We sell lighting and furniture for the home, and customers who read in an armchair ask for light on the page from a lamp that stands beside it.
We want an articulated floor lamp that a reader can pull into place with one hand.

1. Volume is 50,000 a year. Factory cost, packed and complete, is to be €35 or less.
2. It gives at least 500 lm for at most 12 W, from a 230 V household socket, in dry rooms. The reader can switch it from the chair, and change the light source without tools.
3. The light reaches 750 mm out from the centre of the stand. Its height can be set anywhere from 1,100 to 1,400 mm above the floor. It swings round the stand by at least 240 degrees without winding up its cord.
4. It stays where it is let go. Moving it takes 2 to 15 N at the head: less and a knock shifts it, more and it needs two hands.
5. If it loosens with use, the owner can reset it from outside with common keys.
6. As the luminaire standard asks, it stays upright on a 6 degree slope in its worst position, and the cord's anchorage withstands a 60 N pull.
7. The footprint fits a 320 mm circle. The lamp weighs 8 kg at most, so that one person can move it.
8. The carton is at most 1,100 mm long. The owner finishes assembly with one spanner.
9. The outside of the head stays at or below 60 °C.
10. Stand and head are bright chrome, to match our range.
11. The maker is a metal-lamp factory. It has no welding, and assembles by hand at benches with small presses.

**Design reasoning**

**Reach and loads**

1. **Two equal arms on a pole.** Each arm is 464 mm between pivots, and the shoulder is 979 mm above the floor. The lower arm leans up to 40° toward the reader. With the upper arm level, the wrist is 464 × sin 40° + 464 = 762 mm out.
2. **Loads.** I estimate 2.08 N m at the shoulder at full lean, and 2.1 N m at the elbow with the upper arm level. A 15 N hand on the head, 0.59 m from the elbow, adds 8.9 N m. In a 12 × 0.8 tube (section modulus 74 mm³) the total of 11 N m gives 150 MPa, below the 235 MPa yield of S235. The upper arm's slot lies in its side, where this bending is least.

**Staying where it is let go**

3. **Springs carry the weight; friction holds the remainder.**
   - Friction alone would have to exceed 2.08 N m. With the elbow's drag of 0.74 N m, moving the upright lower arm would then take more than (2.08 + 0.74) / 0.464 = 6.1 N, but with the upper arm raised by 35° a level pull of (12.1 − 1.7) / 1.71 = 6.1 N already lifts the base (item 9).
   - A counterweight 150 mm behind the elbow would need 2.1 / (9.81 × 0.15) = 1.4 kg. That takes the lamp to 9.3 kg, over the limit.
4. **A link keeps the elbow bracket's attitude.** Lower arm, 4 mm link, shoulder lug and bracket form a parallelogram. If the bracket turned with the lower arm, the upper arm's spring would lose lever at full lean and carry about 1.2 of the 2.1 N m. The friction left would then hold only (1.85 − 0.9) / 0.59 = 1.6 N at the head. The link's pins lie 35 mm from the pivots. Its shortest lever is 35 × sin 31° = 18 mm, so it pulls with about 115 N at rest. The 11 N m of item 2, taken on the elbow's stop, makes that about 600 N; its rivets are to be tested at this load.
5. **The upper arm's spring lies inside the arm.** It pushes a slider, which a 3 mm stay ties to a lug 22 mm above the elbow. With the arm level it is squeezed from 178 to 108 mm: 70 × 1.27 N/mm = 89 N, and 89 × 22 mm = 1.96 N m.
6. **The lower arm's spring is a torsion spring in the shoulder body.** It is at rest with the arm upright. At 40° (0.70 rad) it gives 2.8 × 0.70 = 1.96 N m, within 0.15 N m of the load.
7. **Friction comes from nylon at the rim of each joint.** At the wrist five disc springs press with 325 N. At a radius of 13 mm and a friction of 0.25 that is 1.06 N m. The springs are squeezed by 5 × 0.19 = 0.95 mm, so 0.1 mm of wear costs about a tenth. At the elbow 1.06 N m would leave only (1.06 − 0.55) / 0.59 = 0.9 N at the shade near the top of its travel. Six springs, nested in pairs, therefore press there with 570 N and give 1.85 N m; they are squeezed by 3 × 0.16 = 0.48 mm, so 0.1 mm of wear costs about a fifth. The shoulder's five are eased to 246 N, or 0.8 N m, so that it moves before the base lifts. The lock nut is captive in a disc pegged to its drum, so a 3 mm key in the screw resets the joint.
8. **The swivel has its own brake.** A nylon shoe presses on the pole's pin with 325 N, and the opposite wall reacts: 2 × 325 × 0.25 × 6.45 mm = 1.05 N m. A screw's tip runs in the pin's groove. It keeps the arms on, and meets a cross pin after 284°, so the cord can't be wound up.

**Standing up, and fitting the carton**

9. **An iron weight under a chromed cover.** The casting is about 0.79 dm³, or 5.7 kg. The lamp's 7.9 kg on a radius of 156 mm resists 7.9 × 9.81 × 0.156 = 12.1 N m, against 2.08 + 2.1 = 4.2 N m at full reach. Chroming the iron itself would mean grinding and polishing the whole rough casting, hand work that the €35 aim speaks against; a 0.6 mm steel cover gives the finish.
10. **A pole in two halves.** The arms leave the factory on the upper half, with the swivel set. Folded, that is 920 mm long. With a one-piece pole it would be about 1,390 mm. The tube is 19 × 1; 12.1 N m gives 50 MPa. The swivel pin is weaker at its 8.6 mm groove, where the 3 mm cross pin passes. The groove lies between the two lands that take the load, so it sees about 0.4 of the 12.1 N m: 4.8 N m on a section modulus of 25 mm³ gives about 190 MPa, roughly half the yield of cold-drawn 11SMnPb30. Fittings are knurled and pressed in, since the maker can't weld. A locking patch keeps the swivel's friction from unscrewing the seam.

**Power through moving joints**

11. **12 V from a plug-in supply.** Mains would need a sheathed cord through every joint. At 12 V two 1.2 mm cores suffice. They pass through hollow drums and a nylon sleeve in each arm, clear of spring and slider.
12. **A small head.** A 7 W, 600 lm GU5.3 lamp sits in a vented steel shade. A sprung clip holds it, so it is changed by hand. The toggle is in the neck, which comes to the reader with the light.

**How the pieces are made**

- Base cover and shade: drawn DC01 sheet, chromed; corners rounded, the shade opening toward its mouth.
- Weight: sand-cast iron, parted at its edge so that it needs no core; hub machined.
- Pole tubes and arms: sawn stock tube, chromed. One pole tube serves twice.
- Pole foot and plug: cold headed, threads rolled. Socket and swivel pin: turned.
- Shoulder body, lug, bracket, knuckles, link ends, neck and its cover: die-cast zinc with draft. One knuckle serves at four places.
- Discs, wrist plate, friction shoe, cord clips: moulded nylon.
- Slider: pressed and sintered, one section throughout, oiled.
- Link, stay and springs: formed wire. Holder bracket and lamp clip: blanked strip, bent.
- Floor pad: die-cut felt.

**Bought:** screws, nuts, washers, stop pin, threaded lamp tube, rivets, disc springs, rings, sleeves, toggle, lampholder, lamp, cord grip, cord and supply.

**Order of assembly**

1. Press the fittings into the pole tubes.
2. Put the slider in the upper arm, screw the stay to it through the slot, and add the spring. Drive knuckles and lead sleeves into both arms.
3. Clamp the cord in the shoulder body. Add spring and lug, and bolt on the lower arm upright, where the spring is at rest.
4. Bolt the elbow, passing the cores through each arm before its far joint closes. Raise the upper arm to its stop and rivet the stay, then the link. Bolt the wrist.
5. Wire the toggle, close the neck, and fit shade, bracket, clip, holder and lamp.
6. Set the arms on the upper pole; fit stop screw and brake. Set the friction to 0.8 N m at the shoulder, 1.85 at the elbow, 1.06 at the wrist and 1.05 at the swivel. Glue the felt pad under the weight.
7. The owner bolts the lower pole to the base, screws the halves together, clips on the cord and plugs in.

**Check against the brief**

1. Cost: not costed, so €35 isn't shown; it needs quotes before release. The shared knuckle, pole tube and link end, stock tube and standard hardware serve it.
2. Light: met, 600 lm from 7 W, with a 12 W supply that draws 10 W even if only 70% efficient. Dry rooms: met, as IP20. Switch and tool-free lamp change: met.
3. Reach: met, 762 mm to the wrist. Height: met; the wrist travels from 979 + 355 − 200 = 1,134 to 1,796 mm, and the centre of the shade's mouth lies within 130 mm of it. With the beam pointing down the mouth lies about 95 mm lower than the wrist. Swing: met, 284° between stops.
4. Staying put: met by calculation; the largest imbalance at the elbow is about 0.55 N m against 1.85. The 15 N limit: met by estimate at shoulder, (0.8 + 0.74 + 0.15) / 0.355 = 4.8 N, elbow, (1.85 + 0.55) / 0.59 = 4.1 N, and wrist, (1.06 + 0.3) / 0.13 = 10 N with the head's own 0.3 N m; **missed** at the swivel when the head is folded to within 70 mm of the pole's axis, since 1.05 / 0.07 = 15 N. Every brake is stiff close to its own axis, so I ask the buyer whether the limit must hold there. The 2 N limit, taken at the shade, 0.13 m past the wrist: met by estimate at the shoulder, 1.39 / 0.464 = 3.0 N, and wrist, 0.76 / 0.13 = 5.8 N; not yet sure at the elbow, with (1.85 − 0.55) / 0.59 = 2.2 N near the top of its travel, where 0.12 N m of error uses up the margin, so the imbalance must be measured; **missed** at the swivel, with about (1.05 + 0.4) / 0.89 = 1.6 N at full reach: the brake alone gives 1.05 / 0.89 = 1.2 N, and I estimate that the arms' tilt on the pin adds the rest. The brake must give 1.6 N m, or (1.6 + 0.4) / 0.89 = 2.2 N, which takes about 500 N on the shoe and widens the 70 mm to 107 mm. After 0.1 mm of wear the elbow is down to about (1.48 − 0.55) / 0.59 = 1.6 N, and its screw has to be tightened.
5. Resetting: met, with a 3 mm key at the arms and a 6 mm key at the swivel.
6. Slope: met by estimate, 25° at full reach, with the centre of gravity 0.22 m up and 0.10 m inside the edge; to be confirmed by test. Cord: the grip is rated 60 N, no more than the limit, so the finished lamp needs a pull test.
7. Footprint: met, 318 mm. Mass: not yet shown; it is 7.9 kg as drawn, and 2% more iron makes it 8.0 kg. That is too near the limit for a sand casting, so the first castings must be weighed, and the 9.4 mm wall thinned if they are heavy.
8. Carton: met, 920 mm for the longest piece. Assembly: met, one 16 mm spanner.
9. Temperature: to be tested.
10. Chrome: met on base, pole, arms, neck and shade, and on the 1 mm flanges at the pole's seam and top.
11. Maker's limits: met; nothing is welded.

Trade-offs; I accept only the last, and the first two stay open:
- Near full lean a level outward pull moves the shoulder at about (0.8 + 0.74) / 0.355 = 4.3 N, where 1.85 × 0.1 / 0.25 = 0.74 N m is the PTFE glide ring's drag under the elbow's springs. The base lifts later, at (12.1 − 3.8) / 1.60 = 5.2 N with the upper arm raised by 35°. So joints screwed down much too hard would tip the lamp, and so does a pull of 5.2 N against the shoulder's stop. At 8 kg and 320 mm a base can't resist more than 12.6 N m, so I ask the buyer what pull it must stand. A 280 mm base, with 7.1 kg and 66° of lean, would lift at about 4 N near full reach, before the shoulder moves.
- Forcing the head up against the elbow's stop with about 9 N bows the link. With the lower arm folded back the bracket can turn 74° before its pegs stop it, which takes the link to about 1,500 MPa and leaves it bent. It must be about 6 mm thick to stay straight at 15 N.
- Away from the stand, the beam can't be aimed level or upward, and the shade doesn't turn about the neck.

Open points:
- Release waits for a tip test, since a pull against the shoulder's stop still lifts the base at 5.2 N; for the first castings to be weighed; for a swivel brake of 1.6 N m, with stiffer springs and a shoe that can't turn in its bore; for a thicker link; for cost quotes; for tests of the cord's anchorage, the head's temperature and the elbow's imbalance; and for the buyer's answers on the pull at the stop and on the 15 N limit. If it must hold close to the pole, a way to keep the head further out has to be worked out too. The model has none of these changes.

design.py (build123d, millimetres) builds the pieces and their assembly, and ends with product, the parts list, where each made piece names the folder of its shop programs. Its other words: bodies: what moves as one, the first standing still; joins: how the copies of a body hold; joints: a tree, each at 0 in the pose drawn; holds_by: the pair that keeps a setting, or hand, or load; stops: copies that meet at the end of a range; loops: pins that close a linkage; springs: their two ends; cables: drawn only; order: each copy with the way it comes from, and how far; show: about six seconds of the product at work; yearly: how many are made in a year; spec: the ratings, loads, sizes and flows of such a product. Part 1 of 2:

FILE: design.py
"""Articulated floor reading lamp: weighted base, two-part pole, parallelogram arm, spring-balanced upper arm."""
from math import asin, atan2, cos, degrees, hypot, pi, radians, sin, sqrt

from build123d import *


DRAFT = 1.5
CORE_DRAFT = 2
PRESS = 0.02
KNURL = 0.2  # what is driven into a tube has a fine straight knurl, which stands so much more across; drawn plain
UP = (Align.CENTER, Align.CENTER, Align.MIN)
DOWN = (Align.CENTER, Align.CENTER, Align.MAX)

# Base
BASE_D = 318
BASE_RIM = 18.5
BASE_TOP = 28
BASE_FLAT_R = 15
BASE_CORNER = 2.5
SKIRT_GAP = 1.5
COVER_T = 0.6
PAD_D, PAD_HOLE, PAD_T = 312, 288, 2
WEIGHT_D, WEIGHT_RIM_W, WEIGHT_WALL, WEIGHT_GAP = 313, 13, 9.4, 0.5  # the gap lies under the cover
WEIGHT_H = BASE_TOP - COVER_T - PAD_T
WEIGHT_EDGE = WEIGHT_H - WEIGHT_GAP - BASE_TOP + BASE_RIM
RECESS_D, RECESS_H, STUD_HOLE = 40, 15, 11

# Pole
POLE_D, POLE_L = 19, 454
POLE_WALL = 1
COLLAR_D, COLLAR_H = 22, 6
FLANGE_T = 1
SHANK_D, SHANK_L = POLE_D - 2 * POLE_WALL + PRESS, 24  # knurled
STUD_D, STUD_PITCH, FOOT_STUD_L, PLUG_STUD_L = 10, 1.5, 26, 18  # M10
STUD_BLANK = STUD_D - 0.65 * STUD_PITCH  # under a rolled thread
SOCKET_MOUTH_D, SOCKET_MOUTH_H = 11, 3  # clears the thread's run-out
JOURNAL_D, JOURNAL_L, JOURNAL_PLAY = 13, 16.5, 0.1
GROOVE_D, GROOVE_W, GROOVE_Z = 8.6, 4.4, 9.5
STOP_PIN_D, STOP_PIN_L = 3, 10
CLIP_H, CLIP_WALL, CLIP_GAP, CLIP_PINCH = 8, 1.5, 16, 0.3
CLIP_MOUTH = 105  # opens to the rear
CLIP_HEIGHTS = (333, 805)
CORD_D, CORD_X = 4, 14
LEAD_D = 1.2

# Linkage: angles as drawn, counted from +x toward +z, and the travel from there
ARM_L = 464
LOWER_ANGLE, UPPER_ANGLE, NECK_ANGLE = 58, 145.5, 210
SHOULDER_RANGE, ELBOW_RANGE, WRIST_RANGE, SWIVEL = (-2, 72), (-15, 60), (-55, 55), 142
LINK_OFFSET, LINK_ANGLE = 35, 25
STAY_OFFSET, STAY_ANGLE = 22, 95

# Friction joints
DRUM_R, SHOULDER_R = 14, 15
DRUM_H, SHOULDER_H, DRUM_FLOOR = 9.5, 29.5, 2.5
CAVITY_R, BOSS_R = 11.5, 4
BLOCK_ANGLE, PEG_ANGLE, PEG_H, PEG_PLAY = 36, 35, 4, 0.4
KEYED = (-0.7, 0.7)  # pegs that shut a drum's block in
PLATE_T, RING_T, RING_R, WEB_T = 6, 0.5, 12, 3  # a plate with its rings, a ring and its bore, the wrist plate's web
LUG_T = PLATE_T - 2 * RING_T
LAND_R, RELIEF_R, RELIEF = RING_R - 0.2, RING_R + 0.2, 0.4  # the land that centres a ring, and the wider recess over it in the drum
DOG_R, DOG_ANGLE, DOG_H, DOG_PLAY = 12.5, 30, 3, 0.25  # key the lug to the shoulder body
LEAD_HOLE, LEAD_R = 4, (CAVITY_R + BOSS_R) / 2
SHOULDER_PASS, ELBOW_PASS, WRIST_PASS = (5.2, 90), (LEAD_R, 233), (LEAD_R, 245)  # radius and angle where the leads cross each plate
PIVOT_HOLE = 5.2
LUG_R, LUG_ROOT_R, LUG_HOLE = 4.6, 7.5, 3.1
DISC_D = 26
DISC_H, DISC_WALL = 9, 2
HEAD_RECESS, NUT_POCKET, KEY_D, KEY_H = 10.4, 8.2, 3, 2.5  # the nut disc is keyed to its drum
GLIDE_T, WASHER_T = 0.5, 1  # the screw disc turns under a PTFE washer and an ISO 7089 M5
CONE_T, CONE_H = 0.5, 0.25  # DIN 2093 A 10: 325 N when squeezed by 0.19
# In shoulder, elbow, wrist and brake: the disc springs, how many lie nested, and the squeeze of each
CONES, NESTED, CONE_SQUEEZE = (5, 6, 5, 5), (1, 2, 1, 1), (0.135, 0.16, 0.19, 0.19)
CONE_PITCH = [nested * CONE_T + CONE_H - squeeze for nested, squeeze in zip(NESTED, CONE_SQUEEZE)]
STACK_H = [WASHER_T + cones // nested * pitch for cones, nested, pitch in zip(CONES, NESTED, CONE_PITCH)]

# Shoulder body
POST_D, POST_L, POST_RISE = 21, 34, 20
SOCKET_L = JOURNAL_L + 0.5
BRAKE_D, BRAKE_H, BRAKE_RIB = 17, 21, 6  # boss for the swivel's friction shoe
BRAKE_BORE, BRAKE_THREAD, BRAKE_THREAD_L, BRAKE_SCREW_L = 10.2, 12, 11, 8  # M12
SHOE_D, SHOE_TOE, SHOE_BACK, SHOE_PIN_H = 10, 5, 9, 3  # toe and back from the swivel's axis
SHOE_FLAT = 4.3  # from the shoe's axis: keeps the gate's vestige clear of the bore, on a side that takes no thrust
BRAKE_Y = POST_L - GROOVE_Z
PORT_W, PORT_X = 13, 17
GATE_LAND = 0.08  # flat where the gate is trimmed
PORT_Z, CHAMBER_R = 23.5, 12.5
GRIP_THREAD, GRIP_THREAD_L, GRIP_D, GRIP_L, GRIP_BORE, GRIP_SCREW_Z = 8, 7, 11, 13, 5.6, 7.2  # M8x1 cord grip

# Shoulder spring, of music wire: at rest when the lower arm is upright, wound up as it leans forward and opened as it leans back
COIL_WIRE, COIL_R, COIL_PITCH, COIL_TURNS = 3, 9.8, 3.4, 5  # 2.8 N m a radian
COIL_Z, COIL_BEND, LEG_HOLE = -1.2, 4, 3.2  # its first turn lies in the lug, close to the knuckle
COIL_SEAT_R, ARBOR_R, ARBOR_OUT = 12.3, 7.7, 2.7  # the lug's recess; the arbor at its root, and how far it reaches into the lug
ARBOR_SLEEVE_D, ARBOR_SLEEVE_L = 3.6, 25  # takes the leads through the spring
COIL_OPENED = 90 - LOWER_ANGLE
COIL_RISE = degrees(atan2(COIL_PITCH, 2 * pi * COIL_R))
KNEE_AHEAD, KNEE_UP = COIL_BEND * (1 - sin(radians(COIL_RISE))), COIL_BEND * cos(radians(COIL_RISE))
LEG_R, LEG_LEAD = hypot(COIL_R, KNEE_AHEAD), degrees(atan2(KNEE_AHEAD, COIL_R))
COIL_WOUND = 360 * COIL_TURNS - COIL_OPENED - 2 * LEG_LEAD
CHAMBER_H = COIL_Z + COIL_TURNS * COIL_PITCH + COIL_BEND

# Arms
ARM_D = 12
ARM_WALL = 0.8
STEM_Z, STEM_FLAT, STEM_L = 4, 27, 29  # arm axis over the friction face; ends of the stem's flat and of the stem
SPIGOT_D, SPIGOT_L = ARM_D - 2 * ARM_WALL + PRESS, 18  # knurled
SPIGOT_TIP = STEM_L + SPIGOT_L
BORE_D, BORE_Z = 4.7, 3.3  # lead passage
SLEEVE_D, SLEEVE_WALL, SLEEVE_L = 4, 0.5, ARM_L - 2 * CAVITY_R  # takes the leads from drum to drum
SLOT_FROM, SLOT_TO, SLOT_W = 152, 185, 5  # in the upper arm's back; its far end holds the spring while the stay is off

# Link, stay and balance spring
LINK_D = 4
END_D, END_L, EYE_HOLE = 8, 25, 3.2
EYE_T, END_THREAD, LINK_GRIP = 3, 12, 9
LINK_BOSS, STAY_BOSS, SIDE_PLAY = 2, 11, 0.1  # on the lugs' backs
LINK_RIVET, STAY_RIVET = (LUG_T + boss + EYE_T + 2 * SIDE_PLAY for boss in (LINK_BOSS, STAY_BOSS))  # grips
STAY_D, STAY_L = 3, 165
EYE_WRAP, EYE_BACK = 270, 60
STAY_SCREW_D, STAY_SCREW_L, STAY_THREAD = 4, 5.3, 2.8  # shoulder, and M3 under it
STAY_BENDS = ((EYE_HOLE + STAY_D) / 2, (STAY_SCREW_D + 0.2 + STAY_D) / 2)
SLIDER_D, SLIDER_L, SLIDER_FLAT, SLIDER_HOLE = 10, 20, 4.5, 4.4
SPRING_D, SPRING_WIRE, SPRING_COILS, SPRING_FREE = 9.5, 1.4, 58, 178  # pushes with 67 to 100 N

# Head
NECK_D, NECK_L = 22, 60
NECK_WALL, NOSE_L, NECK_GAP = 2, 10, 0.6
SWITCH_X, SWITCH_BOSS_D, SWITCH_BOSS = 27, 11, 15
SWITCH_SEAT, SWITCH_HOLE = 7.8, 6.2
COVER_SCREW_X, COVER_SEAT, COVER_THREAD = 40, 4, 7  # M3
NIPPLE_D, NIPPLE_BORE, NIPPLE_L, NIPPLE_HOLE = 10, 7.5, 15, 10.4  # M10x1 lamp tube
LINER_D, LINER_WALL, LINER_L, STAR_T = 7.8, 0.6, 18, 0.5  # sleeve in the lamp tube, toothed washer under its nut
PIP_D, PIP_H, PIP_R, PIP_HOLE = 2.4, 1.8, 8.8, 2.6  # on the neck, keeps shade and bracket from turning
SHADE_D, SHADE_H, DOME_R = 113, 115, 113
CAP_D, CAP_CORNER, CAP_BLEND = 41, 4, 3
NECK_SLOPE = 32.5  # of the neck against the shade's rim
SHADE_T, FACET = 0.6, 1.4
VENT_D, VENT_R, VENTS = 4, 11, 8
BRACKET_T, BRACKET_W, BRACKET_TOE, BRACKET_RISE, BRACKET_TAIL = 1.5, 17, 13, 12, 15
CLINCH_HOLE = 4.2  # M3 clinch nut
HOLDER_D, HOLDER_H, HOLDER_PITCH, HOLDER_SEAT = 24, 10, 17, 7
LAMP_D, LAMP_L, LAMP_PIN_D, LAMP_PIN_L, LAMP_PITCH = 50, 39, 1.5, 7, 5.33  # GU5.3
LEAF_T, LEAF_W, LEAF_BEND = 0.6, 8, 3.6
BUSH_L, LEVER_L, LEVER_TILT, CASE_H, TERMINALS = 13, 11, 12.5, 9.7, (-4.7, 0)  # toggle switch

# Supply
SOCKET_D, CORD_SOCKET_L, PLUG_L, BARREL_D, BARREL_L = 11, 35, 22, 5.5, 9.5  # DC plug 5.5 x 2.1


def polar(r, angle):
    return r * cos(radians(angle)), r * sin(radians(angle))


def reach(r, angle, y=0):
    """A step in the plane of the arms."""
    x, z = polar(r, angle)
    return Vector(x, y, z)


def slider_at(lowered):
    """Distance of the slider's screw from the elbow, along the upper arm."""
    along, above = polar(STAY_OFFSET, UPPER_ANGLE + lowered - STAY_ANGLE)
    return along + sqrt(STAY_L**2 - above**2)


# The pivots lie in the rear friction faces
POLE_Z = BASE_TOP + COLLAR_H
SEAM_Z = POLE_Z + POLE_L + FLANGE_T
POLE_TOP = SEAM_Z + POLE_L + 2 * FLANGE_T
SHOULDER = Vector(0, 0, POLE_TOP + POST_L)
ELBOW = SHOULDER + reach(ARM_L, LOWER_ANGLE)
WRIST = ELBOW + reach(ARM_L, UPPER_ANGLE)
LINK_EAR, STAY_EAR = polar(LINK_OFFSET, LINK_ANGLE), polar(STAY_OFFSET, STAY_ANGLE)
SPRING_L = slider_at(0) - SLIDER_L / 2 - SPIGOT_TIP
DOME_CENTRE = Vector(SHADE_D / 2 - DOME_R, 0, 0)
NECK_SEAT = Plane(DOME_CENTRE + reach(DOME_R - FACET, NECK_SLOPE), x_dir=reach(1, NECK_SLOPE + 90), z_dir=reach(1, NECK_SLOPE))
BRACKET_FOOT = NECK_SEAT.offset(-SHADE_T - BRACKET_T / 2)
BRACKET_KNEE = BRACKET_FOOT.from_local_coords((BRACKET_RISE, 0))
HOLDER_TOP = BRACKET_KNEE.Z - BRACKET_T / 2 - LEAF_T
LEAF_SIDE = [(17, 0), (28, -45.3), (21, -56), (26, -62)]  # knee, elbow, catch and lead-in of the lamp clip


def sector(inner, outer, start, angle):
    with BuildSketch(mode=Mode.PRIVATE) as ring:
        Circle(outer)
        Circle(inner, mode=Mode.SUBTRACT)
        Polygon((0, 0), *[polar(2 * outer, start + share * angle) for share in (0, 0.5, 1)], align=None, mode=Mode.INTERSECT)
    return ring.sketch


def rod(diameter, start, end):
    return Solid.make_cylinder(diameter / 2, (Vector(end) - start).length, Plane(start, z_dir=Vector(end) - start))


def tube(diameter, wall, length):
    with BuildPart() as piece:
        Cylinder(diameter / 2, length, align=UP)
        Cylinder(diameter / 2 - wall, length, align=UP, mode=Mode.SUBTRACT)
    return piece.part


def turned(*profile):
    with BuildPart() as piece:
        with BuildSketch(Plane.XZ):
            Polygon(*profile, align=None)
        revolve(axis=Axis.Z)
    return piece.part


def strip(points, thickness, radius, width):
    """Sheet bent along a middle line in the xz plane."""
    with BuildPart() as piece:
        with BuildLine(Plane.XZ) as middle:
            FilletPolyline(*points, radius=radius + thickness / 2)
        with BuildSketch(Plane(middle.wire() @ 0, x_dir=(0, 1, 0), z_dir=middle.wire() % 0)):
            Rectangle(width, thickness)
        sweep(path=middle.wire())
    return piece.part


# ---- Base and pole


def base_form(inset):
    """The solid under the cover's outside, or with inset under its inside."""
    r, top = BASE_D / 2 - inset, BASE_TOP - inset
    with BuildPart() as form:
        with BuildSketch(Plane.XZ) as section:
            with BuildLine():
                crown = TangentArc((BASE_FLAT_R, top), (r, BASE_RIM - inset), tangent=(1, 0))
                Polyline(crown @ 1, (r, SKIRT_GAP), (0, SKIRT_GAP), (0, top), crown @ 0)
            make_face()
            fillet(section.vertices().group_by(Axis.X)[-1].sort_by(Axis.Y)[-1], BASE_CORNER - inset)
        revolve(axis=Axis.Z)
    return form.part


def make_base_cover():
    with BuildPart() as cover:
        add(base_form(0))
        add(base_form(COVER_T), mode=Mode.SUBTRACT)
        Hole(STUD_HOLE / 2)
    return cover.part


def weight_casting():
    """A low dome that backs the cover and stands on its rim."""
    r, recess, foot = WEIGHT_D / 2, RECESS_D / 2, WEIGHT_D / 2 - WEIGHT_RIM_W
    top = WEIGHT_H - WEIGHT_GAP
    with BuildPart() as weight:
        with BuildSketch(Plane.XZ) as section:
            with BuildLine():
                crown = TangentArc((BASE_FLAT_R + 3, top), (r, WEIGHT_EDGE), tangent=(1, 0))
                ceiling = TangentArc((recess + 4, top - WEIGHT_WALL), (foot - 0.5, WEIGHT_EDGE + 2 - WEIGHT_WALL), tangent=(1, 0))
                Polyline(crown @ 1, (r - 0.5, 0), (foot, 0), ceiling @ 1)
                Polyline(ceiling @ 0, (recess, RECESS_H), (0, RECESS_H), (0, WEIGHT_H), (BASE_FLAT_R, WEIGHT_H), crown @ 0)
            make_face()
            fillet(section.vertices().filter_by(lambda v: foot - 1 < v.X < foot), 3)
        revolve(axis=Axis.Z)
    return weight.part


def make_weight():
    with BuildPart() as weight:
        add(weight_casting())
        Hole(STUD_HOLE / 2)
    return weight.part


def make_floor_pad():
    return tube(PAD_D, (PAD_D - PAD_HOLE) / 2, PAD_T)


def make_pole_tube():
    return tube(POLE_D, POLE_WALL, POLE_L)


def stud_profile(stud_l, flange_d, flange_t):
    """A threaded stud under a flange, and the shank that goes into the pole above it."""
    stud, flange, shank, top = STUD_D / 2, flange_d / 2, SHANK_D / 2, flange_t + SHANK_L
    return [(0, -stud_l), (STUD_BLANK / 2 - 0.5, -stud_l), (stud, 1 - stud_l), (stud, -STUD_PITCH), (STUD_BLANK / 2, -STUD_PITCH), (STUD_BLANK / 2, 0), (flange, 0), (flange, flange_t - 0.3),
            (flange - 0.3, flange_t), (shank, flange_t), (shank, top - 2), (shank - 0.6, top), (0, top)]


def make_pole_foot():
    return turned(*stud_profile(FOOT_STUD_L, COLLAR_D, COLLAR_H))


def make_pole_plug():
    return turned(*stud_profile(PLUG_STUD_L, POLE_D, FLANGE_T))


def shank_profile():
    """From the tip of a shank that hangs in the pole's mouth to the top of its flange."""
    shank, tip = SHANK_D / 2, -FLANGE_T - SHANK_L
    return [(0, tip), (shank - 0.6, tip), (shank, tip + 2), (shank, -FLANGE_T), (POLE_D / 2, -FLANGE_T), (POLE_D / 2, 0)]


def make_pole_socket():
    with BuildPart() as socket:
        add(turned(*shank_profile(), (0, 0)))
        CounterBoreHole(STUD_D / 2, SOCKET_MOUTH_D / 2, SOCKET_MOUTH_H)
    return socket.part


def make_swivel_pin():
    r, low, high = (JOURNAL_D - JOURNAL_PLAY) / 2, GROOVE_Z - GROOVE_W / 2, GROOVE_Z + GROOVE_W / 2
    with BuildPart() as pin:
        add(turned(*shank_profile(), (r, 0), (r, low), (GROOVE_D / 2, low), (GROOVE_D / 2, high), (r, high),
                   (r, JOURNAL_L - 0.8), (r - 0.8, JOURNAL_L), (0, JOURNAL_L)))
        add(rod(STOP_PIN_D, (0, -r, GROOVE_Z), (0, r, GROOVE_Z)), mode=Mode.SUBTRACT)
    return pin.part


def make_friction_shoe():
    """Bears on both lands of the journal, whose axis is y; its pin guides the disc springs."""
    with BuildPart() as shoe:
        with BuildSketch(Plane.XY.offset(SHOE_BACK)):
            Circle(SHOE_D / 2)
            split(bisect_by=Plane.XZ.offset(-SHOE_FLAT))
        extrude(amount=SHOE_TOE - SHOE_BACK, taper=0.5)
        add(rod(JOURNAL_D - JOURNAL_PLAY, (0, -SHOE_D, 0), (0, SHOE_D, 0)), mode=Mode.SUBTRACT)
        with Locations((0, 0, SHOE_BACK)):
            Cone(2.5, 2.45, SHOE_PIN_H, align=UP)
            Hole(1.25, SHOE_BACK)
    return shoe.part


def make_cord_clip():
    r = (POLE_D - CLIP_PINCH) / 2
    mouth = degrees(asin(CLIP_GAP / 2 / r))
    with BuildPart() as clip:
        with BuildSketch() as outline:
            Circle(r + CLIP_WALL)
            add(sector(1, POLE_D, CLIP_MOUTH - mouth, 2 * mouth), mode=Mode.SUBTRACT)
            SlotCenterPoint((CORD_X / 2, 0), (CORD_X, 0), CORD_D + 2 * CLIP_WALL)
            Circle(r, mode=Mode.SUBTRACT)
            SlotCenterPoint((CORD_X / 2, 0), (CORD_X, 0), CORD_D, mode=Mode.SUBTRACT)
            fillet(outline.vertices().filter_by(lambda v: v.X < CORD_X - 1), 0.6)
        extrude(amount=CLIP_H / 2)
        draft(clip.faces() - clip.faces().filter_by(Axis.Z), Plane.XY, 0.5)
        mirror(about=Plane.XY)
    return clip.part


# ---- Joints: each half drum has its friction face on z = 0, and its leads leave along +x


def drum(radius, height, parting=0):
    with BuildPart() as body:
        with BuildSketch(Plane.XY.offset(parting)) as outline:
            Circle(radius)
        extrude(outline.sketch, amount=height - parting, taper=DRAFT)
        if parting:
            extrude(outline.sketch, amount=-parting, taper=DRAFT)
        fillet(body.edges().group_by(Axis.Z)[-1], 0.8)
    return body.part


def screw_way(height):
    """The pivot screw's hole, and the relief that leaves the load to the rim."""
    return turned((0, 0), (RELIEF_R, 0), (RELIEF_R, RELIEF), (PIVOT_HOLE / 2 + height * sin(radians(1)), RELIEF), (PIVOT_HOLE / 2, height), (0, height))


def drum_hollow(height):
    """Room for leads and pegs round the screw's boss, which leaves the rim to rub and a block to stop on."""
    with BuildPart() as hollow:
        with BuildSketch():
            Circle(CAVITY_R)
            Circle(BOSS_R, mode=Mode.SUBTRACT)
            add(sector(BOSS_R / 2, 2 * CAVITY_R, 180 - BLOCK_ANGLE / 2, BLOCK_ANGLE), mode=Mode.SUBTRACT)
        extrude(amount=height - DRUM_FLOOR, taper=CORE_DRAFT)
        fillet(hollow.edges().group_by(Axis.Z)[-1], 0.6)
        add(screw_way(height))
    return hollow.part


def leg_hole(mouth, height):
    """Through a drum's block, for a leg of the shoulder spring or a nut disc's key."""
    return Solid.make_cone(LEG_HOLE / 2 + 0.15, LEG_HOLE / 2, height, Plane(mouth))


def disc_room():
    return Solid.make_cone(DISC_D / 2 + 0.3, DISC_D / 2 + 0.6, DISC_H, Plane.XY.offset(DRUM_H))

def lead_bore():
    """Narrows toward the drum, where it grips the sleeve."""
    return Solid.make_cone(BORE_D / 2, SLEEVE_D / 2 - 0.05, SPIGOT_TIP - CAVITY_R + 2, Plane((SPIGOT_TIP, 0, BORE_Z), z_dir=(-1, 0, 0)))


def make_knuckle(stock=0):
    r = SPIGOT_D / 2 + stock
    with BuildPart() as knuckle:
        with Locations(Plane((0, 0, STEM_Z), z_dir=(1, 0, 0))):
            add(turned((0, LEAD_R), (ARM_D / 2, LEAD_R), (ARM_D / 2, STEM_L), (r, STEM_L), (r, SPIGOT_TIP - 2), (r - 0.4, SPIGOT_TIP), (0, SPIGOT_TIP)))
        with BuildSketch(Plane.XZ):  # the flat passes over the plates' lugs
            Polygon((0, RELIEF), (0, -ARM_D), (STEM_FLAT + 2, -ARM_D), (STEM_FLAT, RELIEF), align=None)
        extrude(amount=ARM_D, both=True, mode=Mode.SUBTRACT)
        add(drum(DRUM_R, DRUM_H, STEM_Z))
        add(disc_room(), mode=Mode.SUBTRACT)
        add(drum_hollow(DRUM_H), mode=Mode.SUBTRACT)
        add(leg_hole((-LEG_R, 0, 0), DRUM_H), mode=Mode.SUBTRACT)
        add(lead_bore(), mode=Mode.SUBTRACT)
    return knuckle.part


def dogs(play=0):
    spread = DOG_ANGLE + 2 * degrees(play / DOG_R)
    return [sector(DOG_R - 4 * play, DRUM_R - 0.2 + play, middle - spread / 2, spread) for middle in (90, 270)]

def shoulder_hollow():
    """The spring's chamber with the dogs' notches, and behind it the leads' way to the port."""
    with BuildPart() as hollow:
        with BuildSketch():
            Circle(CHAMBER_R)
        extrude(amount=SHOULDER_H - DRUM_FLOOR, taper=1)
        with BuildSketch(Plane.XY.offset(CHAMBER_H)):  # block for the rear leg
            with Locations((0, LEG_R)):
                Rectangle(2 * LEG_HOLE, LEG_R)
        extrude(amount=SHOULDER_H, taper=-CORE_DRAFT, mode=Mode.SUBTRACT)
        with BuildSketch():
            add(dogs(DOG_PLAY))
        extrude(amount=DOG_H + 0.5, taper=CORE_DRAFT)
        add(screw_way(SHOULDER_H))
        add(leg_hole((0, LEG_R, CHAMBER_H), SHOULDER_H - CHAMBER_H))
    return hollow.part


def arbor():
    """Takes the spring's side thrust; the leads' sleeve lies in its slot."""
    with BuildPart() as pin:
        with BuildSketch(Plane.XY.offset(SHOULDER_H - DRUM_FLOOR)):
            Circle(ARBOR_R)
            Circle(PIVOT_HOLE / 2 + 0.1, mode=Mode.SUBTRACT)
            Rectangle(ARBOR_SLEEVE_D + 0.2, CHAMBER_R, align=(Align.CENTER, Align.MAX), mode=Mode.SUBTRACT)
        extrude(amount=DRUM_FLOOR - SHOULDER_H - ARBOR_OUT, taper=1)
    return pin.part


def shoulder_casting():
    """The post points along +y, the cord port along +x."""
    r = POST_D / 2
    with BuildPart() as body:
        with BuildSketch():
            SlotCenterPoint((0, POST_L / 2), (0, r - POST_RISE), POST_D)
            Rectangle(r, 2 * POST_L, align=(Align.MIN, Align.CENTER), mode=Mode.INTERSECT)
        revolve(axis=Axis.Y)
        with BuildSketch(Plane.YZ):  # room for the lug plate and the arm's drum
            Polygon((-POST_L, 0), (-POST_L, -POST_D), (DRUM_R + 1.2, -POST_D), (DRUM_R + 0.6, 0), align=None)
        extrude(amount=POST_D, both=True, mode=Mode.SUBTRACT)
        add(drum(SHOULDER_R, SHOULDER_H))
        with BuildSketch():
            with Locations((PORT_X, 0)):
                Rectangle(PORT_W, PORT_W)
        extrude(amount=SHOULDER_H - 0.4, taper=1)
        split(bisect_by=Plane.YZ.offset(PORT_X), keep=Keep.BOTTOM)
        split(bisect_by=Plane.YZ.offset(GATE_LAND - SHOULDER_R))
        with BuildSketch(Plane.XY.offset(BRAKE_H)):
            with Locations((0, BRAKE_Y)):
                Circle(BRAKE_D / 2)
                Rectangle(BRAKE_RIB, BRAKE_Y - CHAMBER_R, align=(Align.CENTER, Align.MAX))
        extrude(amount=-BRAKE_H, taper=-1)
        add(shoulder_hollow(), mode=Mode.SUBTRACT)
        add(arbor())
    return body.part


def make_shoulder_body():
    with BuildPart() as body:
        add(shoulder_casting())
        add(rod(JOURNAL_D, (0, POST_L - SOCKET_L, 0), (0, POST_L, 0)), mode=Mode.SUBTRACT)
        add(rod(4, (0, BRAKE_Y, 0), (POST_D, BRAKE_Y, 0)), mode=Mode.SUBTRACT)  # M4
        with Locations((0, BRAKE_Y, BRAKE_H)):
            CounterBoreHole(BRAKE_BORE / 2, BRAKE_THREAD / 2, BRAKE_THREAD_L, BRAKE_H)
        with Locations(Plane((ARBOR_R + 0.5, 0, PORT_Z), z_dir=(1, 0, 0))):  # the drill's point dents the arbor's root
            add(turned((0, -2.1), (GRIP_THREAD / 2 - 0.5, 0), (GRIP_THREAD / 2, 1), (GRIP_THREAD / 2, PORT_X), (0, PORT_X)), mode=Mode.SUBTRACT)
    return body.part


def coil_path():
    """In the shoulder body: the rear leg stands at +y, the front leg reaches through the lug into the knuckle."""
    with BuildLine() as path:
        coil = Helix(COIL_PITCH, COIL_PITCH * COIL_WOUND / 360, COIL_R, center=(0, 0, COIL_Z), mode=Mode.PRIVATE)
        quarters = 4 * COIL_TURNS
        add([coil.trim(k / quarters, (k + 1) / quarters) for k in range(quarters)])
        for end, way, tip in ((0, -1, 0.5 - PLATE_T - DRUM_H), (1, 1, SHOULDER_H - KEY_H - 0.5)):
            heading = (coil % end) * way
            knee = coil @ end + Vector(heading.X, heading.Y).normalized() * KNEE_AHEAD + (0, 0, way * KNEE_UP)
            TangentArc(coil @ end, knee, tangent=heading)
            Line(knee, (knee.X, knee.Y, tip))
    return path.wire().rotate(Axis.Z, 90 + COIL_OPENED + LEG_LEAD)


def bent_wire(path, diameter):
    with BuildPart() as wire:
        with BuildSketch(Plane(path @ 0, z_dir=path % 0)):
            Circle(diameter / 2)
        sweep(path=path)
    return wire.part


def make_shoulder_spring():
    return bent_wire(coil_path(), COIL_WIRE)


def pegs(stem, travel):
    """Two pegs that a drum's block meets at the ends of its travel."""
    block, size = stem + 180, (BOSS_R + PEG_PLAY, CAVITY_R - PEG_PLAY)
    return [sector(*size, block + travel[0] - BLOCK_ANGLE / 2 - PEG_ANGLE, PEG_ANGLE), sector(*size, block + travel[1] + BLOCK_ANGLE / 2, PEG_ANGLE)]


def joint_plate(thickness, lugs, pins, lands, front, rear, lead_pass, lead_hole=LEAD_HOLE, rear_h=PEG_H):
    """The plate between two drums; +z is toward the front. Its lands rise to PLATE_T, the pegs beyond; a pin is (place, boss)."""
    with BuildPart() as plate:
        with BuildSketch():
            Circle(DRUM_R)
            for lug in lugs:
                add(lug)
        extrude(amount=thickness / 2)
        draft(plate.faces() - plate.faces().filter_by(Axis.Z), Plane.XY, 1)
        mirror(about=Plane.XY)
        for side, land, pair, height in zip((1, -1), lands, (front, rear), (PEG_H, rear_h)):
            for outline, top in ((land, PLATE_T / 2), (pair, PLATE_T / 2 + height)):
                with BuildSketch(Plane.XY.offset(side * thickness / 2)):
                    add(outline)
                extrude(amount=top - thickness / 2, dir=(0, 0, side), taper=CORE_DRAFT)
        Hole(PIVOT_HOLE / 2)
        with Locations(polar(*lead_pass)):
            Hole(lead_hole / 2)
        for pin, boss in pins:
            with Locations((*pin, -thickness / 2)):
                Cone(LUG_R - 0.9, LUG_R - 0.6, boss, align=DOWN)
    return plate.part


def lug(root, root_r, tip):
    """A tapered ear with a round end."""
    length, angle = hypot(tip[0] - root[0], tip[1] - root[1]), degrees(atan2(tip[1] - root[1], tip[0] - root[0]))
    flank = 90 - degrees(asin((root_r - LUG_R) / length))
    with BuildSketch(mode=Mode.PRIVATE) as ear:
        with BuildLine():
            nose = CenterArc(tip, LUG_R, angle - flank, 2 * flank)
            heel = CenterArc(root, root_r, angle + flank, 360 - 2 * flank)
            Line(nose @ 1, heel @ 0)
            Line(heel @ 1, nose @ 0)
        make_face()
    return ear.sketch


def make_shoulder_lug():
    lands = (Circle(LAND_R), Circle(DRUM_R - 0.1))
    with BuildPart() as plate:
        add(joint_plate(LUG_T, [lug((4.5, 9.3), 6.7, LINK_EAR)], [(LINK_EAR, LINK_BOSS)], lands, pegs(LOWER_ANGLE, SHOULDER_RANGE), dogs(),
                        SHOULDER_PASS, ARBOR_SLEEVE_D - 0.2, DOG_H))
        with Locations(LINK_EAR):
            Hole(LUG_HOLE / 2)
        Cone(COIL_SEAT_R + 0.1, COIL_SEAT_R, PLATE_T / 2, align=DOWN, mode=Mode.SUBTRACT)
        with BuildSketch():  # the spring's leg swings in this slot
            add(sector(COIL_R - 2, COIL_SEAT_R - 0.1, LOWER_ANGLE + 180 + SHOULDER_RANGE[0] - 16, SHOULDER_RANGE[1] - SHOULDER_RANGE[0] + 32))
        extrude(amount=PLATE_T / 2, taper=-1, mode=Mode.SUBTRACT)
    return plate.part


def elbow_casting():
    pins, land = [(LINK_EAR, LINK_BOSS), (STAY_EAR, STAY_BOSS)], Circle(LAND_R)
    return joint_plate(LUG_T, [lug((0, 0), LUG_ROOT_R, pin) for pin, _ in pins], pins, (land, land),
                       pegs(LOWER_ANGLE + 180, SHOULDER_RANGE), pegs(UPPER_ANGLE, ELBOW_RANGE), ELBOW_PASS)


def make_elbow_bracket():
    casting = elbow_casting()
    with BuildPart() as bracket:
        add(casting)
        with Locations(LINK_EAR, STAY_EAR):
            Hole(LUG_HOLE / 2)
    return bracket.part


def make_wrist_plate():
    rim = Circle(DRUM_R - 0.1) - Circle(CAVITY_R - 1)
    return joint_plate(WEB_T, [], [], (rim, rim), pegs(NECK_ANGLE, WRIST_RANGE), pegs(UPPER_ANGLE + 180, KEYED), WRIST_PASS)


def disc(pocket, hub_r):
    with BuildPart() as body:
        with BuildSketch():
            Circle(DISC_D / 2)
        extrude(amount=DISC_H, taper=CORE_DRAFT)
        fillet(body.edges().group_by(Axis.Z)[-1], 1.5)
        with BuildSketch():
            Circle(DISC_D / 2 - DISC_WALL)
            Circle(hub_r, mode=Mode.SUBTRACT)
        extrude(amount=DISC_H - DISC_WALL, taper=CORE_DRAFT, mode=Mode.SUBTRACT)
        fillet(body.edges().filter_by_position(Axis.Z, DISC_H - DISC_WALL - 0.1, DISC_H - DISC_WALL + 0.1), 0.6)
        with BuildSketch(Plane.XY.offset(DISC_WALL)):
            add(pocket)
        extrude(amount=DISC_H, taper=-1, mode=Mode.SUBTRACT)
        Hole(PIVOT_HOLE / 2)
    return body.part


def make_screw_disc():
    return disc(Circle(HEAD_RECESS / 2), (HEAD_RECESS + DISC_WALL) / 2 + 0.6)


def make_nut_disc():
    hexagon = RegularPolygon(NUT_POCKET / 2, 6, major_radius=False)
    with BuildPart() as body:
        add(disc(hexagon, (NUT_POCKET + DISC_WALL) / 2 + 1.3))
        with Locations((-LEG_R, 0, -KEY_H)):
            Cone(KEY_D / 2 - 0.05, KEY_D / 2 + 0.15, KEY_H + DISC_H - DISC_WALL + 0.1, align=UP)
    return body.part


# ---- Arms, link and balance


def make_lower_arm():
    with BuildPart() as arm:
        with Locations(Plane.YZ.offset(STEM_L)):
            add(tube(ARM_D, ARM_WALL, ARM_L - 2 * STEM_L))
    return arm.part


def make_upper_arm():
    with BuildPart() as arm:
        add(make_lower_arm())
        with BuildSketch():
            with Locations(((SLOT_FROM + SLOT_TO) / 2, 0)):
                SlotOverall(SLOT_TO - SLOT_FROM, SLOT_W)
        extrude(amount=ARM_D, mode=Mode.SUBTRACT)
    return arm.part


def make_link():
    return rod(LINK_D, (END_L - LINK_GRIP, 0, 0), (ARM_L - END_L + LINK_GRIP, 0, 0))  # M4 at both ends


def link_end_casting():
    nose = END_L - END_THREAD - 3
    with BuildPart() as end:
        with BuildSketch() as section:
            SlotCenterPoint((END_L, 0), (nose, 0), END_D)
            Rectangle(END_L, END_D, align=(Align.MIN, Align.MIN), mode=Mode.INTERSECT)
            fillet(section.vertices().group_by(Axis.X)[-1].sort_by(Axis.Y)[-1], 1)
        revolve(axis=Axis.X)
        with BuildSketch():
            add(lug((nose, 0), END_D / 2 - 0.3, (0, 0)))
        extrude(amount=-EYE_T, taper=DRAFT)
        Hole(EYE_HOLE / 2)
    return end.part


def make_link_end():
    with BuildPart() as end:
        add(link_end_casting())
        add(rod(LINK_D, (END_L - END_THREAD, 0, 0), (END_L, 0, 0)), mode=Mode.SUBTRACT)  # M4
    return end.part


def stay_path():
    """One eye lies round the origin, the other round the slider's screw, along +x."""
    with BuildLine() as path:
        necks = []
        for x, bend, turn in zip((0, STAY_L), STAY_BENDS, (0, 180)):
            eye = CenterArc((x, 0), bend, turn + 90 - EYE_BACK + EYE_WRAP, -EYE_WRAP)
            necks.append(JernArc(eye @ 1, eye % 1, bend, EYE_BACK) @ 1)
        Line(*necks)
    return path.wire()


def make_stay():
    return bent_wire(stay_path(), STAY_D)


def slider_blank():
    """Runs in the upper arm, along x, with the leads' sleeve passing through it."""
    with BuildPart() as slider:
        with BuildSketch(Plane.YZ):
            Circle(SLIDER_D / 2)
            with Locations((0, SLIDER_FLAT)):
                Rectangle(SLIDER_D, SLIDER_D, align=(Align.CENTER, Align.MIN), mode=Mode.SUBTRACT)
            with Locations((0, BORE_Z - STEM_Z)):
                Circle(SLIDER_HOLE / 2, mode=Mode.SUBTRACT)
        extrude(amount=SLIDER_L / 2, both=True)
    return slider.part


def make_slider():
    with BuildPart() as slider:
        add(slider_blank())
        Cylinder(1.5, SLIDER_FLAT, align=UP, mode=Mode.SUBTRACT)  # M3
    return slider.part


def make_balance_spring():
    return tube(SPRING_D, SPRING_WIRE, SPRING_L)


# ---- Head


def half_barrel(radius, start, end, top, corner=0):
    """Half a cylinder along x over z = 0, with draft on its ends and on a flat at y = -top."""
    with BuildPart() as half:
        with BuildSketch():
            with Locations((start, -top)):
                Rectangle(end - start, top + radius + 1, align=Align.MIN)
        extrude(amount=radius + 1, taper=DRAFT)
        add(rod(2 * radius, (start - 1, 0, 0), (end + 1, 0, 0)), mode=Mode.INTERSECT)
        if corner:
            fillet([edge for side in half.faces().sort_by(Axis.X)[::len(half.faces()) - 1] for edge in side.edges() if edge.center().Z > 0.1], corner)
    return half.part


def neck_half(start, end, hollow_end, boss_d):
    """One side of the neck, with half of the switch's boss toward -y and a boss for the cover's screw."""
    r = NECK_D / 2
    with BuildPart() as half:
        add(half_barrel(r, start, end, r + 1))
        with Locations(Location((SWITCH_X, 0, 0), (0, 0, -90))):
            add(half_barrel(SWITCH_BOSS_D / 2, 0, SWITCH_BOSS, SWITCH_BOSS_D))
        add(half_barrel(r - NECK_WALL, DRUM_R + NECK_GAP + NECK_WALL, hollow_end, SWITCH_SEAT + 0.1, 0.6), mode=Mode.SUBTRACT)
        add(rod(SWITCH_HOLE, (SWITCH_X, 0, 0), (SWITCH_X, -NECK_D, 0)), mode=Mode.SUBTRACT)
        with Locations((COVER_SCREW_X, 0)):
            Cone(boss_d / 2, boss_d / 2 + 0.3, r - NECK_WALL + 0.3, align=UP)
    return half.part


def neck_casting():
    r, nose = NECK_D / 2, NECK_L - NOSE_L
    with BuildPart() as neck:
        add(neck_half(BOSS_R, NECK_L + 1, nose, 6.5))
        add(mirror(half_barrel(r, nose, NECK_L + 1, r + 1), Plane.XY, mode=Mode.PRIVATE))
        split(bisect_by=Plane.YZ.offset(NECK_L), keep=Keep.BOTTOM)
        with Locations(Plane((NECK_L, PIP_R, 0), z_dir=(1, 0, 0))):
            Cone(PIP_D / 2, PIP_D / 2 - 0.1, PIP_H, align=UP)
        add(drum(DRUM_R, DRUM_H))
        add(disc_room(), mode=Mode.SUBTRACT)
        add(drum_hollow(DRUM_H), mode=Mode.SUBTRACT)
        with BuildSketch():  # the leads' way out of the drum
            with Locations((DRUM_R, 0)):
                Rectangle(2 * (DRUM_R - LEAD_R), LEAD_HOLE)
        extrude(amount=LEAD_HOLE + 1, taper=CORE_DRAFT, mode=Mode.SUBTRACT)
    return neck.part


def make_neck():
    with BuildPart() as neck:
        add(neck_casting())
        add(rod(NIPPLE_D, (NECK_L - NOSE_L - 1, 0, 0), (NECK_L, 0, 0)), mode=Mode.SUBTRACT)  # M10x1
        add(rod(3, (COVER_SCREW_X, 0, 0), (COVER_SCREW_X, 0, COVER_THREAD)), mode=Mode.SUBTRACT)  # M3
    return neck.part


def make_neck_cover():
    with BuildPart() as cover:
        add(neck_half(DRUM_R + NECK_GAP, NECK_L - NOSE_L - 0.1, NECK_L, 8.6))
        with Locations((COVER_SCREW_X, 0, COVER_SEAT)):
            Cone(3, 3.2, NECK_D / 2 - COVER_SEAT + 0.5, align=UP, mode=Mode.SUBTRACT)
        with Locations((COVER_SCREW_X, 0)):
            Cone(1.8, 1.7, COVER_SEAT, align=UP, mode=Mode.SUBTRACT)
        mirror(about=Plane.XZ, mode=Mode.REPLACE)
    return cover.part


def shade_form(inset):
    """The solid under the shade's outside, or with inset under its inside."""
    dome, cap, top = DOME_R - inset, CAP_D / 2 - inset, SHADE_H - inset
    waist = sqrt(dome**2 - (cap - DOME_CENTRE.X) ** 2)
    with BuildPart() as form:
        with BuildSketch(Plane.XZ) as section:
            with BuildLine():
                wall = RadiusArc((SHADE_D / 2 - inset, 0), (cap, waist), -dome)
                Polyline((cap, waist), (cap, top), (0, top), (0, 0), (SHADE_D / 2 - inset, 0))
            make_face()
            fillet(section.vertices().sort_by_distance((cap, top))[0], CAP_CORNER - inset)
            fillet(section.vertices().sort_by_distance((cap, waist))[0], CAP_BLEND + inset)
        revolve(axis=Axis.Z)
        with Locations(NECK_SEAT.offset(-inset)):  # flat for the neck and its nut
            Cylinder(NECK_D - 1, 2 * FACET, align=UP, mode=Mode.SUBTRACT)
    return form.part


def make_shade():
    with BuildPart() as shade:
        add(shade_form(0))
        add(shade_form(SHADE_T), mode=Mode.SUBTRACT)
        with Locations(NECK_SEAT):
            Cylinder(NIPPLE_HOLE / 2, 4 * SHADE_T, mode=Mode.SUBTRACT)
            with Locations((-PIP_R, 0)):
                Cylinder(PIP_HOLE / 2, 4 * SHADE_T, mode=Mode.SUBTRACT)
        with Locations((0, 0, SHADE_H)):
            with PolarLocations(VENT_R, VENTS):
                Cylinder(VENT_D / 2, 4 * SHADE_T, mode=Mode.SUBTRACT)
    return shade.part


def bracket_line():
    toe = BRACKET_FOOT.from_local_coords((-BRACKET_TOE, 0))
    return [(-BRACKET_TAIL, BRACKET_KNEE.Z), (BRACKET_KNEE.X, BRACKET_KNEE.Z), (toe.X, toe.Z)]


def make_holder_bracket():
    with BuildPart() as bracket:
        add(strip(bracket_line(), BRACKET_T, BRACKET_T, BRACKET_W))
        ends = bracket.edges().filter_by(lambda e: abs(e.length - BRACKET_T) < 0.01).sort_by(Axis.X)
        fillet(ends[:2] + ends[-2:], BRACKET_W / 2 - 2)
        with Locations(BRACKET_FOOT):
            Cylinder(NIPPLE_HOLE / 2, 2 * BRACKET_T, mode=Mode.SUBTRACT)
            with Locations((-PIP_R, 0)):
                Cylinder(PIP_HOLE / 2, 2 * BRACKET_T, mode=Mode.SUBTRACT)
        with GridLocations(HOLDER_PITCH, 0, 2, 1):
            Hole(CLINCH_HOLE / 2, depth=SHADE_H)
    return bracket.part


def leaf_line():
    return [(-x, z) for x, z in reversed(LEAF_SIDE)] + LEAF_SIDE


def make_lamp_clip():
    with BuildPart() as clip:
        add(strip(leaf_line(), LEAF_T, LEAF_BEND, LEAF_W))
        with GridLocations(HOLDER_PITCH, 0, 2, 1):
            Hole(1.7)
    return clip.part

# ---- Bought parts


def screw(d, length, head_d, head_h, key=0):
    """A button head screw with a hexagon socket, or without key a pan head with a cross."""
    with BuildPart() as piece:
        Cylinder(head_d / 2, head_h, align=UP)
        fillet(piece.edges().group_by(Axis.Z)[-1], head_h * (0.85 if key else 0.5))
        Cylinder(d / 2, length, align=DOWN)
        chamfer(piece.edges().group_by(Axis.Z)[0], 0.12 * d)
        with BuildSketch(Plane.XY.offset(head_h)):
            if key:
                RegularPolygon(key / 2, 6, major_radius=False)
            else:
                Rectangle(d, d / 4)
                Rectangle(d / 4, d)
        extrude(amount=-0.6 * head_h, mode=Mode.SUBTRACT)
    return piece.part


def set_screw(d, length):
    with BuildPart() as piece:
        Cylinder(d / 2, length, align=DOWN)
        chamfer(piece.edges().group_by(Axis.Z)[0], min(0.12 * d, 0.6))
        with BuildSketch():
            RegularPolygon(d / 4, 6, major_radius=False)
        extrude(amount=-0.39 * length, mode=Mode.SUBTRACT)
    return piece.part


def make_stay_screw():
    with BuildPart() as piece:
        Cylinder(1.5, STAY_THREAD, align=DOWN)
        Cylinder(STAY_SCREW_D / 2, STAY_SCREW_L, align=UP)
        with Locations((0, 0, STAY_SCREW_L)):
            Cylinder(3.5, 1.8, align=UP)
        with Locations((0, 0, STAY_SCREW_L + 1.8)):
            Box(0.8, 7, 1.8, mode=Mode.SUBTRACT)
    return piece.part


def nut(d, flats, height, collar=0):
    with BuildPart() as piece:
        with BuildSketch():
            RegularPolygon(flats / 2, 6, major_radius=False)
        extrude(amount=height)
        if collar:
            Cylinder(flats / 2 - 0.3, height + collar, align=UP)
        Hole(d / 2)
    return piece.part


def washer(bore, outside, thickness):
    return tube(outside, (outside - bore) / 2, thickness)


def spring_pin(d, wall, length):
    with BuildPart() as pin:
        Cylinder(d / 2, length, align=DOWN)
        chamfer(pin.edges().filter_by(GeomType.CIRCLE), wall, wall / 2)
        Hole(d / 2 - wall)
        Box(0.3, d, length, align=(Align.CENTER, Align.MAX, Align.MAX), mode=Mode.SUBTRACT)
    return pin.part

def make_disc_spring():
    """As sold; the screw flattens each one by CONE_SQUEEZE."""
    return turned((5, 0), (5, CONE_T), (2.6, CONE_T + CONE_H), (2.6, CONE_H))


def make_clinch_nut():
    return turned((1.5, -0.9), (CLINCH_HOLE / 2, -0.9), (CLINCH_HOLE / 2, 0), (3.15, 0), (3.15, 1.5), (1.5, 1.5))


def rivet(grip):
    """Semi-tubular, as set: the head bears on z = 0, and the hollow tip is rolled over."""
    return turned((0, 0.9), (1.6, 0.7), (2.75, 0.2), (2.75, 0), (1.5, 0), (1.5, -grip), (2.25, -grip), (2.1, -grip - 0.5),
                  (1.4, -grip - 0.6), (1.05, -grip), (0, 0.6 - grip))


def make_cord_grip():
    r, bore = GRIP_D / 2, GRIP_BORE / 2
    with BuildPart() as grip:
        add(turned((bore, -GRIP_THREAD_L), (GRIP_THREAD / 2, -GRIP_THREAD_L), (GRIP_THREAD / 2, 0), (r, 0), (r, GRIP_L - 1.2), (r - 1.2, GRIP_L), (bore, GRIP_L)))
        add(rod(4, (0, 0, GRIP_SCREW_Z), (GRIP_D, 0, GRIP_SCREW_Z)), mode=Mode.SUBTRACT)
    return grip.part


def make_cord_grip_screw():
    with BuildPart() as grub:
        add(rod(4, (CORD_D / 2 - 0.3, 0, GRIP_SCREW_Z), (GRIP_D / 2 + 1.5, 0, GRIP_SCREW_Z)))
        with Locations((GRIP_D / 2 + 1.5, 0, GRIP_SCREW_Z)):
            Box(2.4, 8, 0.8, mode=Mode.SUBTRACT)
    return grub.part


def make_switch_bush():
    with BuildPart() as bush:
        Box(13.2, 7.9, 0.6, align=DOWN)
        Cylinder(3, BUSH_L, align=UP)
        with Locations((0, 0, SWITCH_BOSS - SWITCH_SEAT)):  # its nut is drawn as one with it
            add(nut(5.8, 8, 2))
        with Locations((0, 0, BUSH_L - 4.5)):
            Cylinder(2.2, BUSH_L, align=UP, mode=Mode.SUBTRACT)
    return bush.part


def make_switch_case():
    with BuildPart() as case:
        with Locations((0, 0, -0.6)):
            Box(12.8, 7.5, CASE_H - 0.6, align=DOWN)
    return case.part


def make_switch_lever():
    with BuildPart() as lever:
        Sphere(2.15)
        Cone(1, 1.45, LEVER_L + 0.5, align=UP)
        with Locations((0, 0, LEVER_L + 0.5)):
            Sphere(1.5)
    return lever.part


def make_switch_terminal():
    return Box(0.8, 2, 4.2, align=DOWN)


def make_holder_contact():
    """A sprung sleeve for one pin of the lamp, with its tag; z = 0 is the holder's face."""
    with BuildPart() as contact:
        with Locations((LAMP_PITCH / 2, 0, 1)):
            Box(2.6, 2.6, LAMP_PIN_L, align=UP)
            Cylinder(LAMP_PIN_D / 2, LAMP_PIN_L - 0.5, align=UP, mode=Mode.SUBTRACT)
        with Locations((LAMP_PITCH / 2 + 1, 0, LAMP_PIN_L)):
            Box(HOLDER_D / 2 - 1, 2.6, 0.6, align=(Align.MIN, Align.CENTER, Align.MIN))
    return contact.part


def make_lampholder():
    with BuildPart() as holder:
        Cylinder(HOLDER_D / 2, HOLDER_H, align=UP)
        with PolarLocations(0, 2):
            add(make_holder_contact(), mode=Mode.SUBTRACT)
        with GridLocations(LAMP_PITCH, 0, 2, 1):
            Cylinder(1, LAMP_PIN_L + 0.6, align=UP, mode=Mode.SUBTRACT)
        with GridLocations(0, HOLDER_PITCH, 1, 2):
            Hole(1.6)
            Cylinder(3, HOLDER_H - HOLDER_SEAT, align=UP, mode=Mode.SUBTRACT)
    return holder.part


def make_lamp_body():
    r = LAMP_D / 2
    with BuildPart() as body:
        with BuildSketch(Plane.XZ):
            with BuildLine():
                bowl = Spline((10, 9), (r, LAMP_L - 4), tangents=((0.8, 1), (0.25, 1)))
                Polyline(bowl @ 0, (9, 9), (9, 0), (0, 0), (0, LAMP_L - 3), (r - 2, LAMP_L - 3), (r - 2, LAMP_L), (r, LAMP_L), bowl @ 1)
            make_face()
        revolve(axis=Axis.Z)
    return body.part


def make_lamp_lens():
    return rod(LAMP_D - 4.1, (0, 0, LAMP_L - 3), (0, 0, LAMP_L - 0.8))


def make_lamp_pins():
    with BuildPart() as pins:
        with GridLocations(LAMP_PITCH, 0, 2, 1):
            Cylinder(LAMP_PIN_D / 2, LAMP_PIN_L, align=DOWN)
    return pins.part


def make_supply_case():
    """Lies on its side; the cord enters at the origin, along +x."""
    with BuildPart() as case:
        with Locations((46, 0)):
            Box(72, 31, 44)
        fillet(case.edges(), 4)
        with BuildSketch(Plane.XZ.offset(-15)):  # CEE 7/16 nose
            with Locations((50, 0)):
                SlotOverall(35.2, 13.6, rotation=90)
        extrude(amount=-18.5)
        for z in (-9.3, 9.3):  # the pins' sleeves
            add(rod(3.8, (50, 33, z), (50, 43.5, z)))
        with Locations(Plane.YZ):
            Cone(2.8, 3.8, 11, align=UP)
    return case.part


def make_supply_pin():
    return rod(4, (50, 43.5, 0), (50, 52.5, 0))


def make_supply_plug():
    r = SOCKET_D / 2
    return turned((0, -BARREL_L), (BARREL_D / 2, -BARREL_L), (BARREL_D / 2, 0), (r, 0), (r, PLUG_L - 7), (2.8, PLUG_L), (0, PLUG_L))


def make_cord_socket():
    r = SOCKET_D / 2
    return turned((0, -BARREL_L), (BARREL_D / 2, -BARREL_L), (BARREL_D / 2, 0), (r, 0), (r, 9 - CORD_SOCKET_L), (2.8, -CORD_SOCKET_L), (0, -CORD_SOCKET_L))


# ---- Places


def front(pivot, angle=0, out=0):
    """On a joint's front friction face, or further out."""
    return Plane(pivot - (0, PLATE_T + out, 0), x_dir=reach(1, angle), z_dir=(0, -1, 0)).location


def rear(pivot, angle=0, out=0):
    return Plane(pivot + (0, out, 0), x_dir=reach(1, angle), z_dir=(0, 1, 0)).location


def point(place, *local):
    return (place * Pos(*local)).position


def cone_places(k):
    """Over a steel washer on the seat, the disc springs face up and down in turn, singly or in nested pairs."""
    flipped = Pos(0, 0, CONE_T + CONE_H) * Rot(180, 0, 0)
    spots = [divmod(n, NESTED[k]) for n in range(CONES[k])]
    return [STACKS[k] * Pos(0, 0, WASHER_T + nest * CONE_PITCH[k] + layer * CONE_T) * (flipped if nest % 2 else Pos()) for nest, layer in spots]


PIVOTS = (SHOULDER, ELBOW, WRIST)
KNUCKLES = [front(SHOULDER, LOWER_ANGLE), front(ELBOW, LOWER_ANGLE + 180), rear(ELBOW, UPPER_ANGLE), rear(WRIST, UPPER_ANGLE + 180)]
NUT_DISCS = [rear(SHOULDER, 90, SHOULDER_H), *[knuckle * Pos(0, 0, DRUM_H) for knuckle in KNUCKLES[2:]]]
IN_BRAKE = rear(SHOULDER) * Pos(0, BRAKE_Y, 0)
STACKS = [*[front(pivot, out=DRUM_H + DISC_WALL + GLIDE_T) for pivot in PIVOTS], IN_BRAKE * Pos(0, 0, SHOE_BACK)]
ON_POLE_TOP = Pos(0, 0, POLE_TOP) * Rot(0, 0, -90)
LINK_Y, STAY_Y = LINK_BOSS + SIDE_PLAY + EYE_T - RING_T, STAY_BOSS + SIDE_PLAY + STAY_D / 2 - RING_T
LOWER_PIN, UPPER_PIN = (pivot + reach(LINK_OFFSET, LINK_ANGLE) for pivot in (SHOULDER, ELBOW))
STAY_PIN = ELBOW + reach(STAY_OFFSET, STAY_ANGLE)
STAY_END = ELBOW + reach(slider_at(0), UPPER_ANGLE)
STAY_SLOPE = degrees(atan2((STAY_END - STAY_PIN).Z, (STAY_END - STAY_PIN).X))
IN_UPPER_ARM = rear(ELBOW, UPPER_ANGLE, STEM_Z)  # x along the arm, z toward its slot
IN_SLIDER = IN_UPPER_ARM * Pos(slider_at(0), 0, 0)
IN_NECK = front(WRIST, NECK_ANGLE)
IN_SHADE = IN_NECK * Pos(NECK_L, 0, 0) * Plane((0, 0, 0), x_dir=(0, -1, 0), z_dir=(-1, 0, 0)).location * NECK_SEAT.location.inverse()
ON_NECK_SEAT = IN_SHADE * NECK_SEAT.location * Rot(180, 0, 0)  # z into the shade
IN_HOLDER = IN_SHADE * Pos(0, 0, HOLDER_TOP - HOLDER_H) * Rot(0, 0, 90)
IN_LAMP = IN_HOLDER * Rot(180, 0, 0)
IN_SWITCH = IN_NECK * Pos(SWITCH_X, -SWITCH_SEAT, 0) * Rot(90, 0, 0)
IN_PORT = Plane(SHOULDER + (PORT_X, PORT_Z, 0), x_dir=(0, 1, 0), z_dir=(1, 0, 0)).location
AT_PLUG = Plane((600, -90, SOCKET_D / 2), z_dir=(1, -0.2, 0)).location
AT_SUPPLY = Location((720, -115, 22), (0, 0, -12))
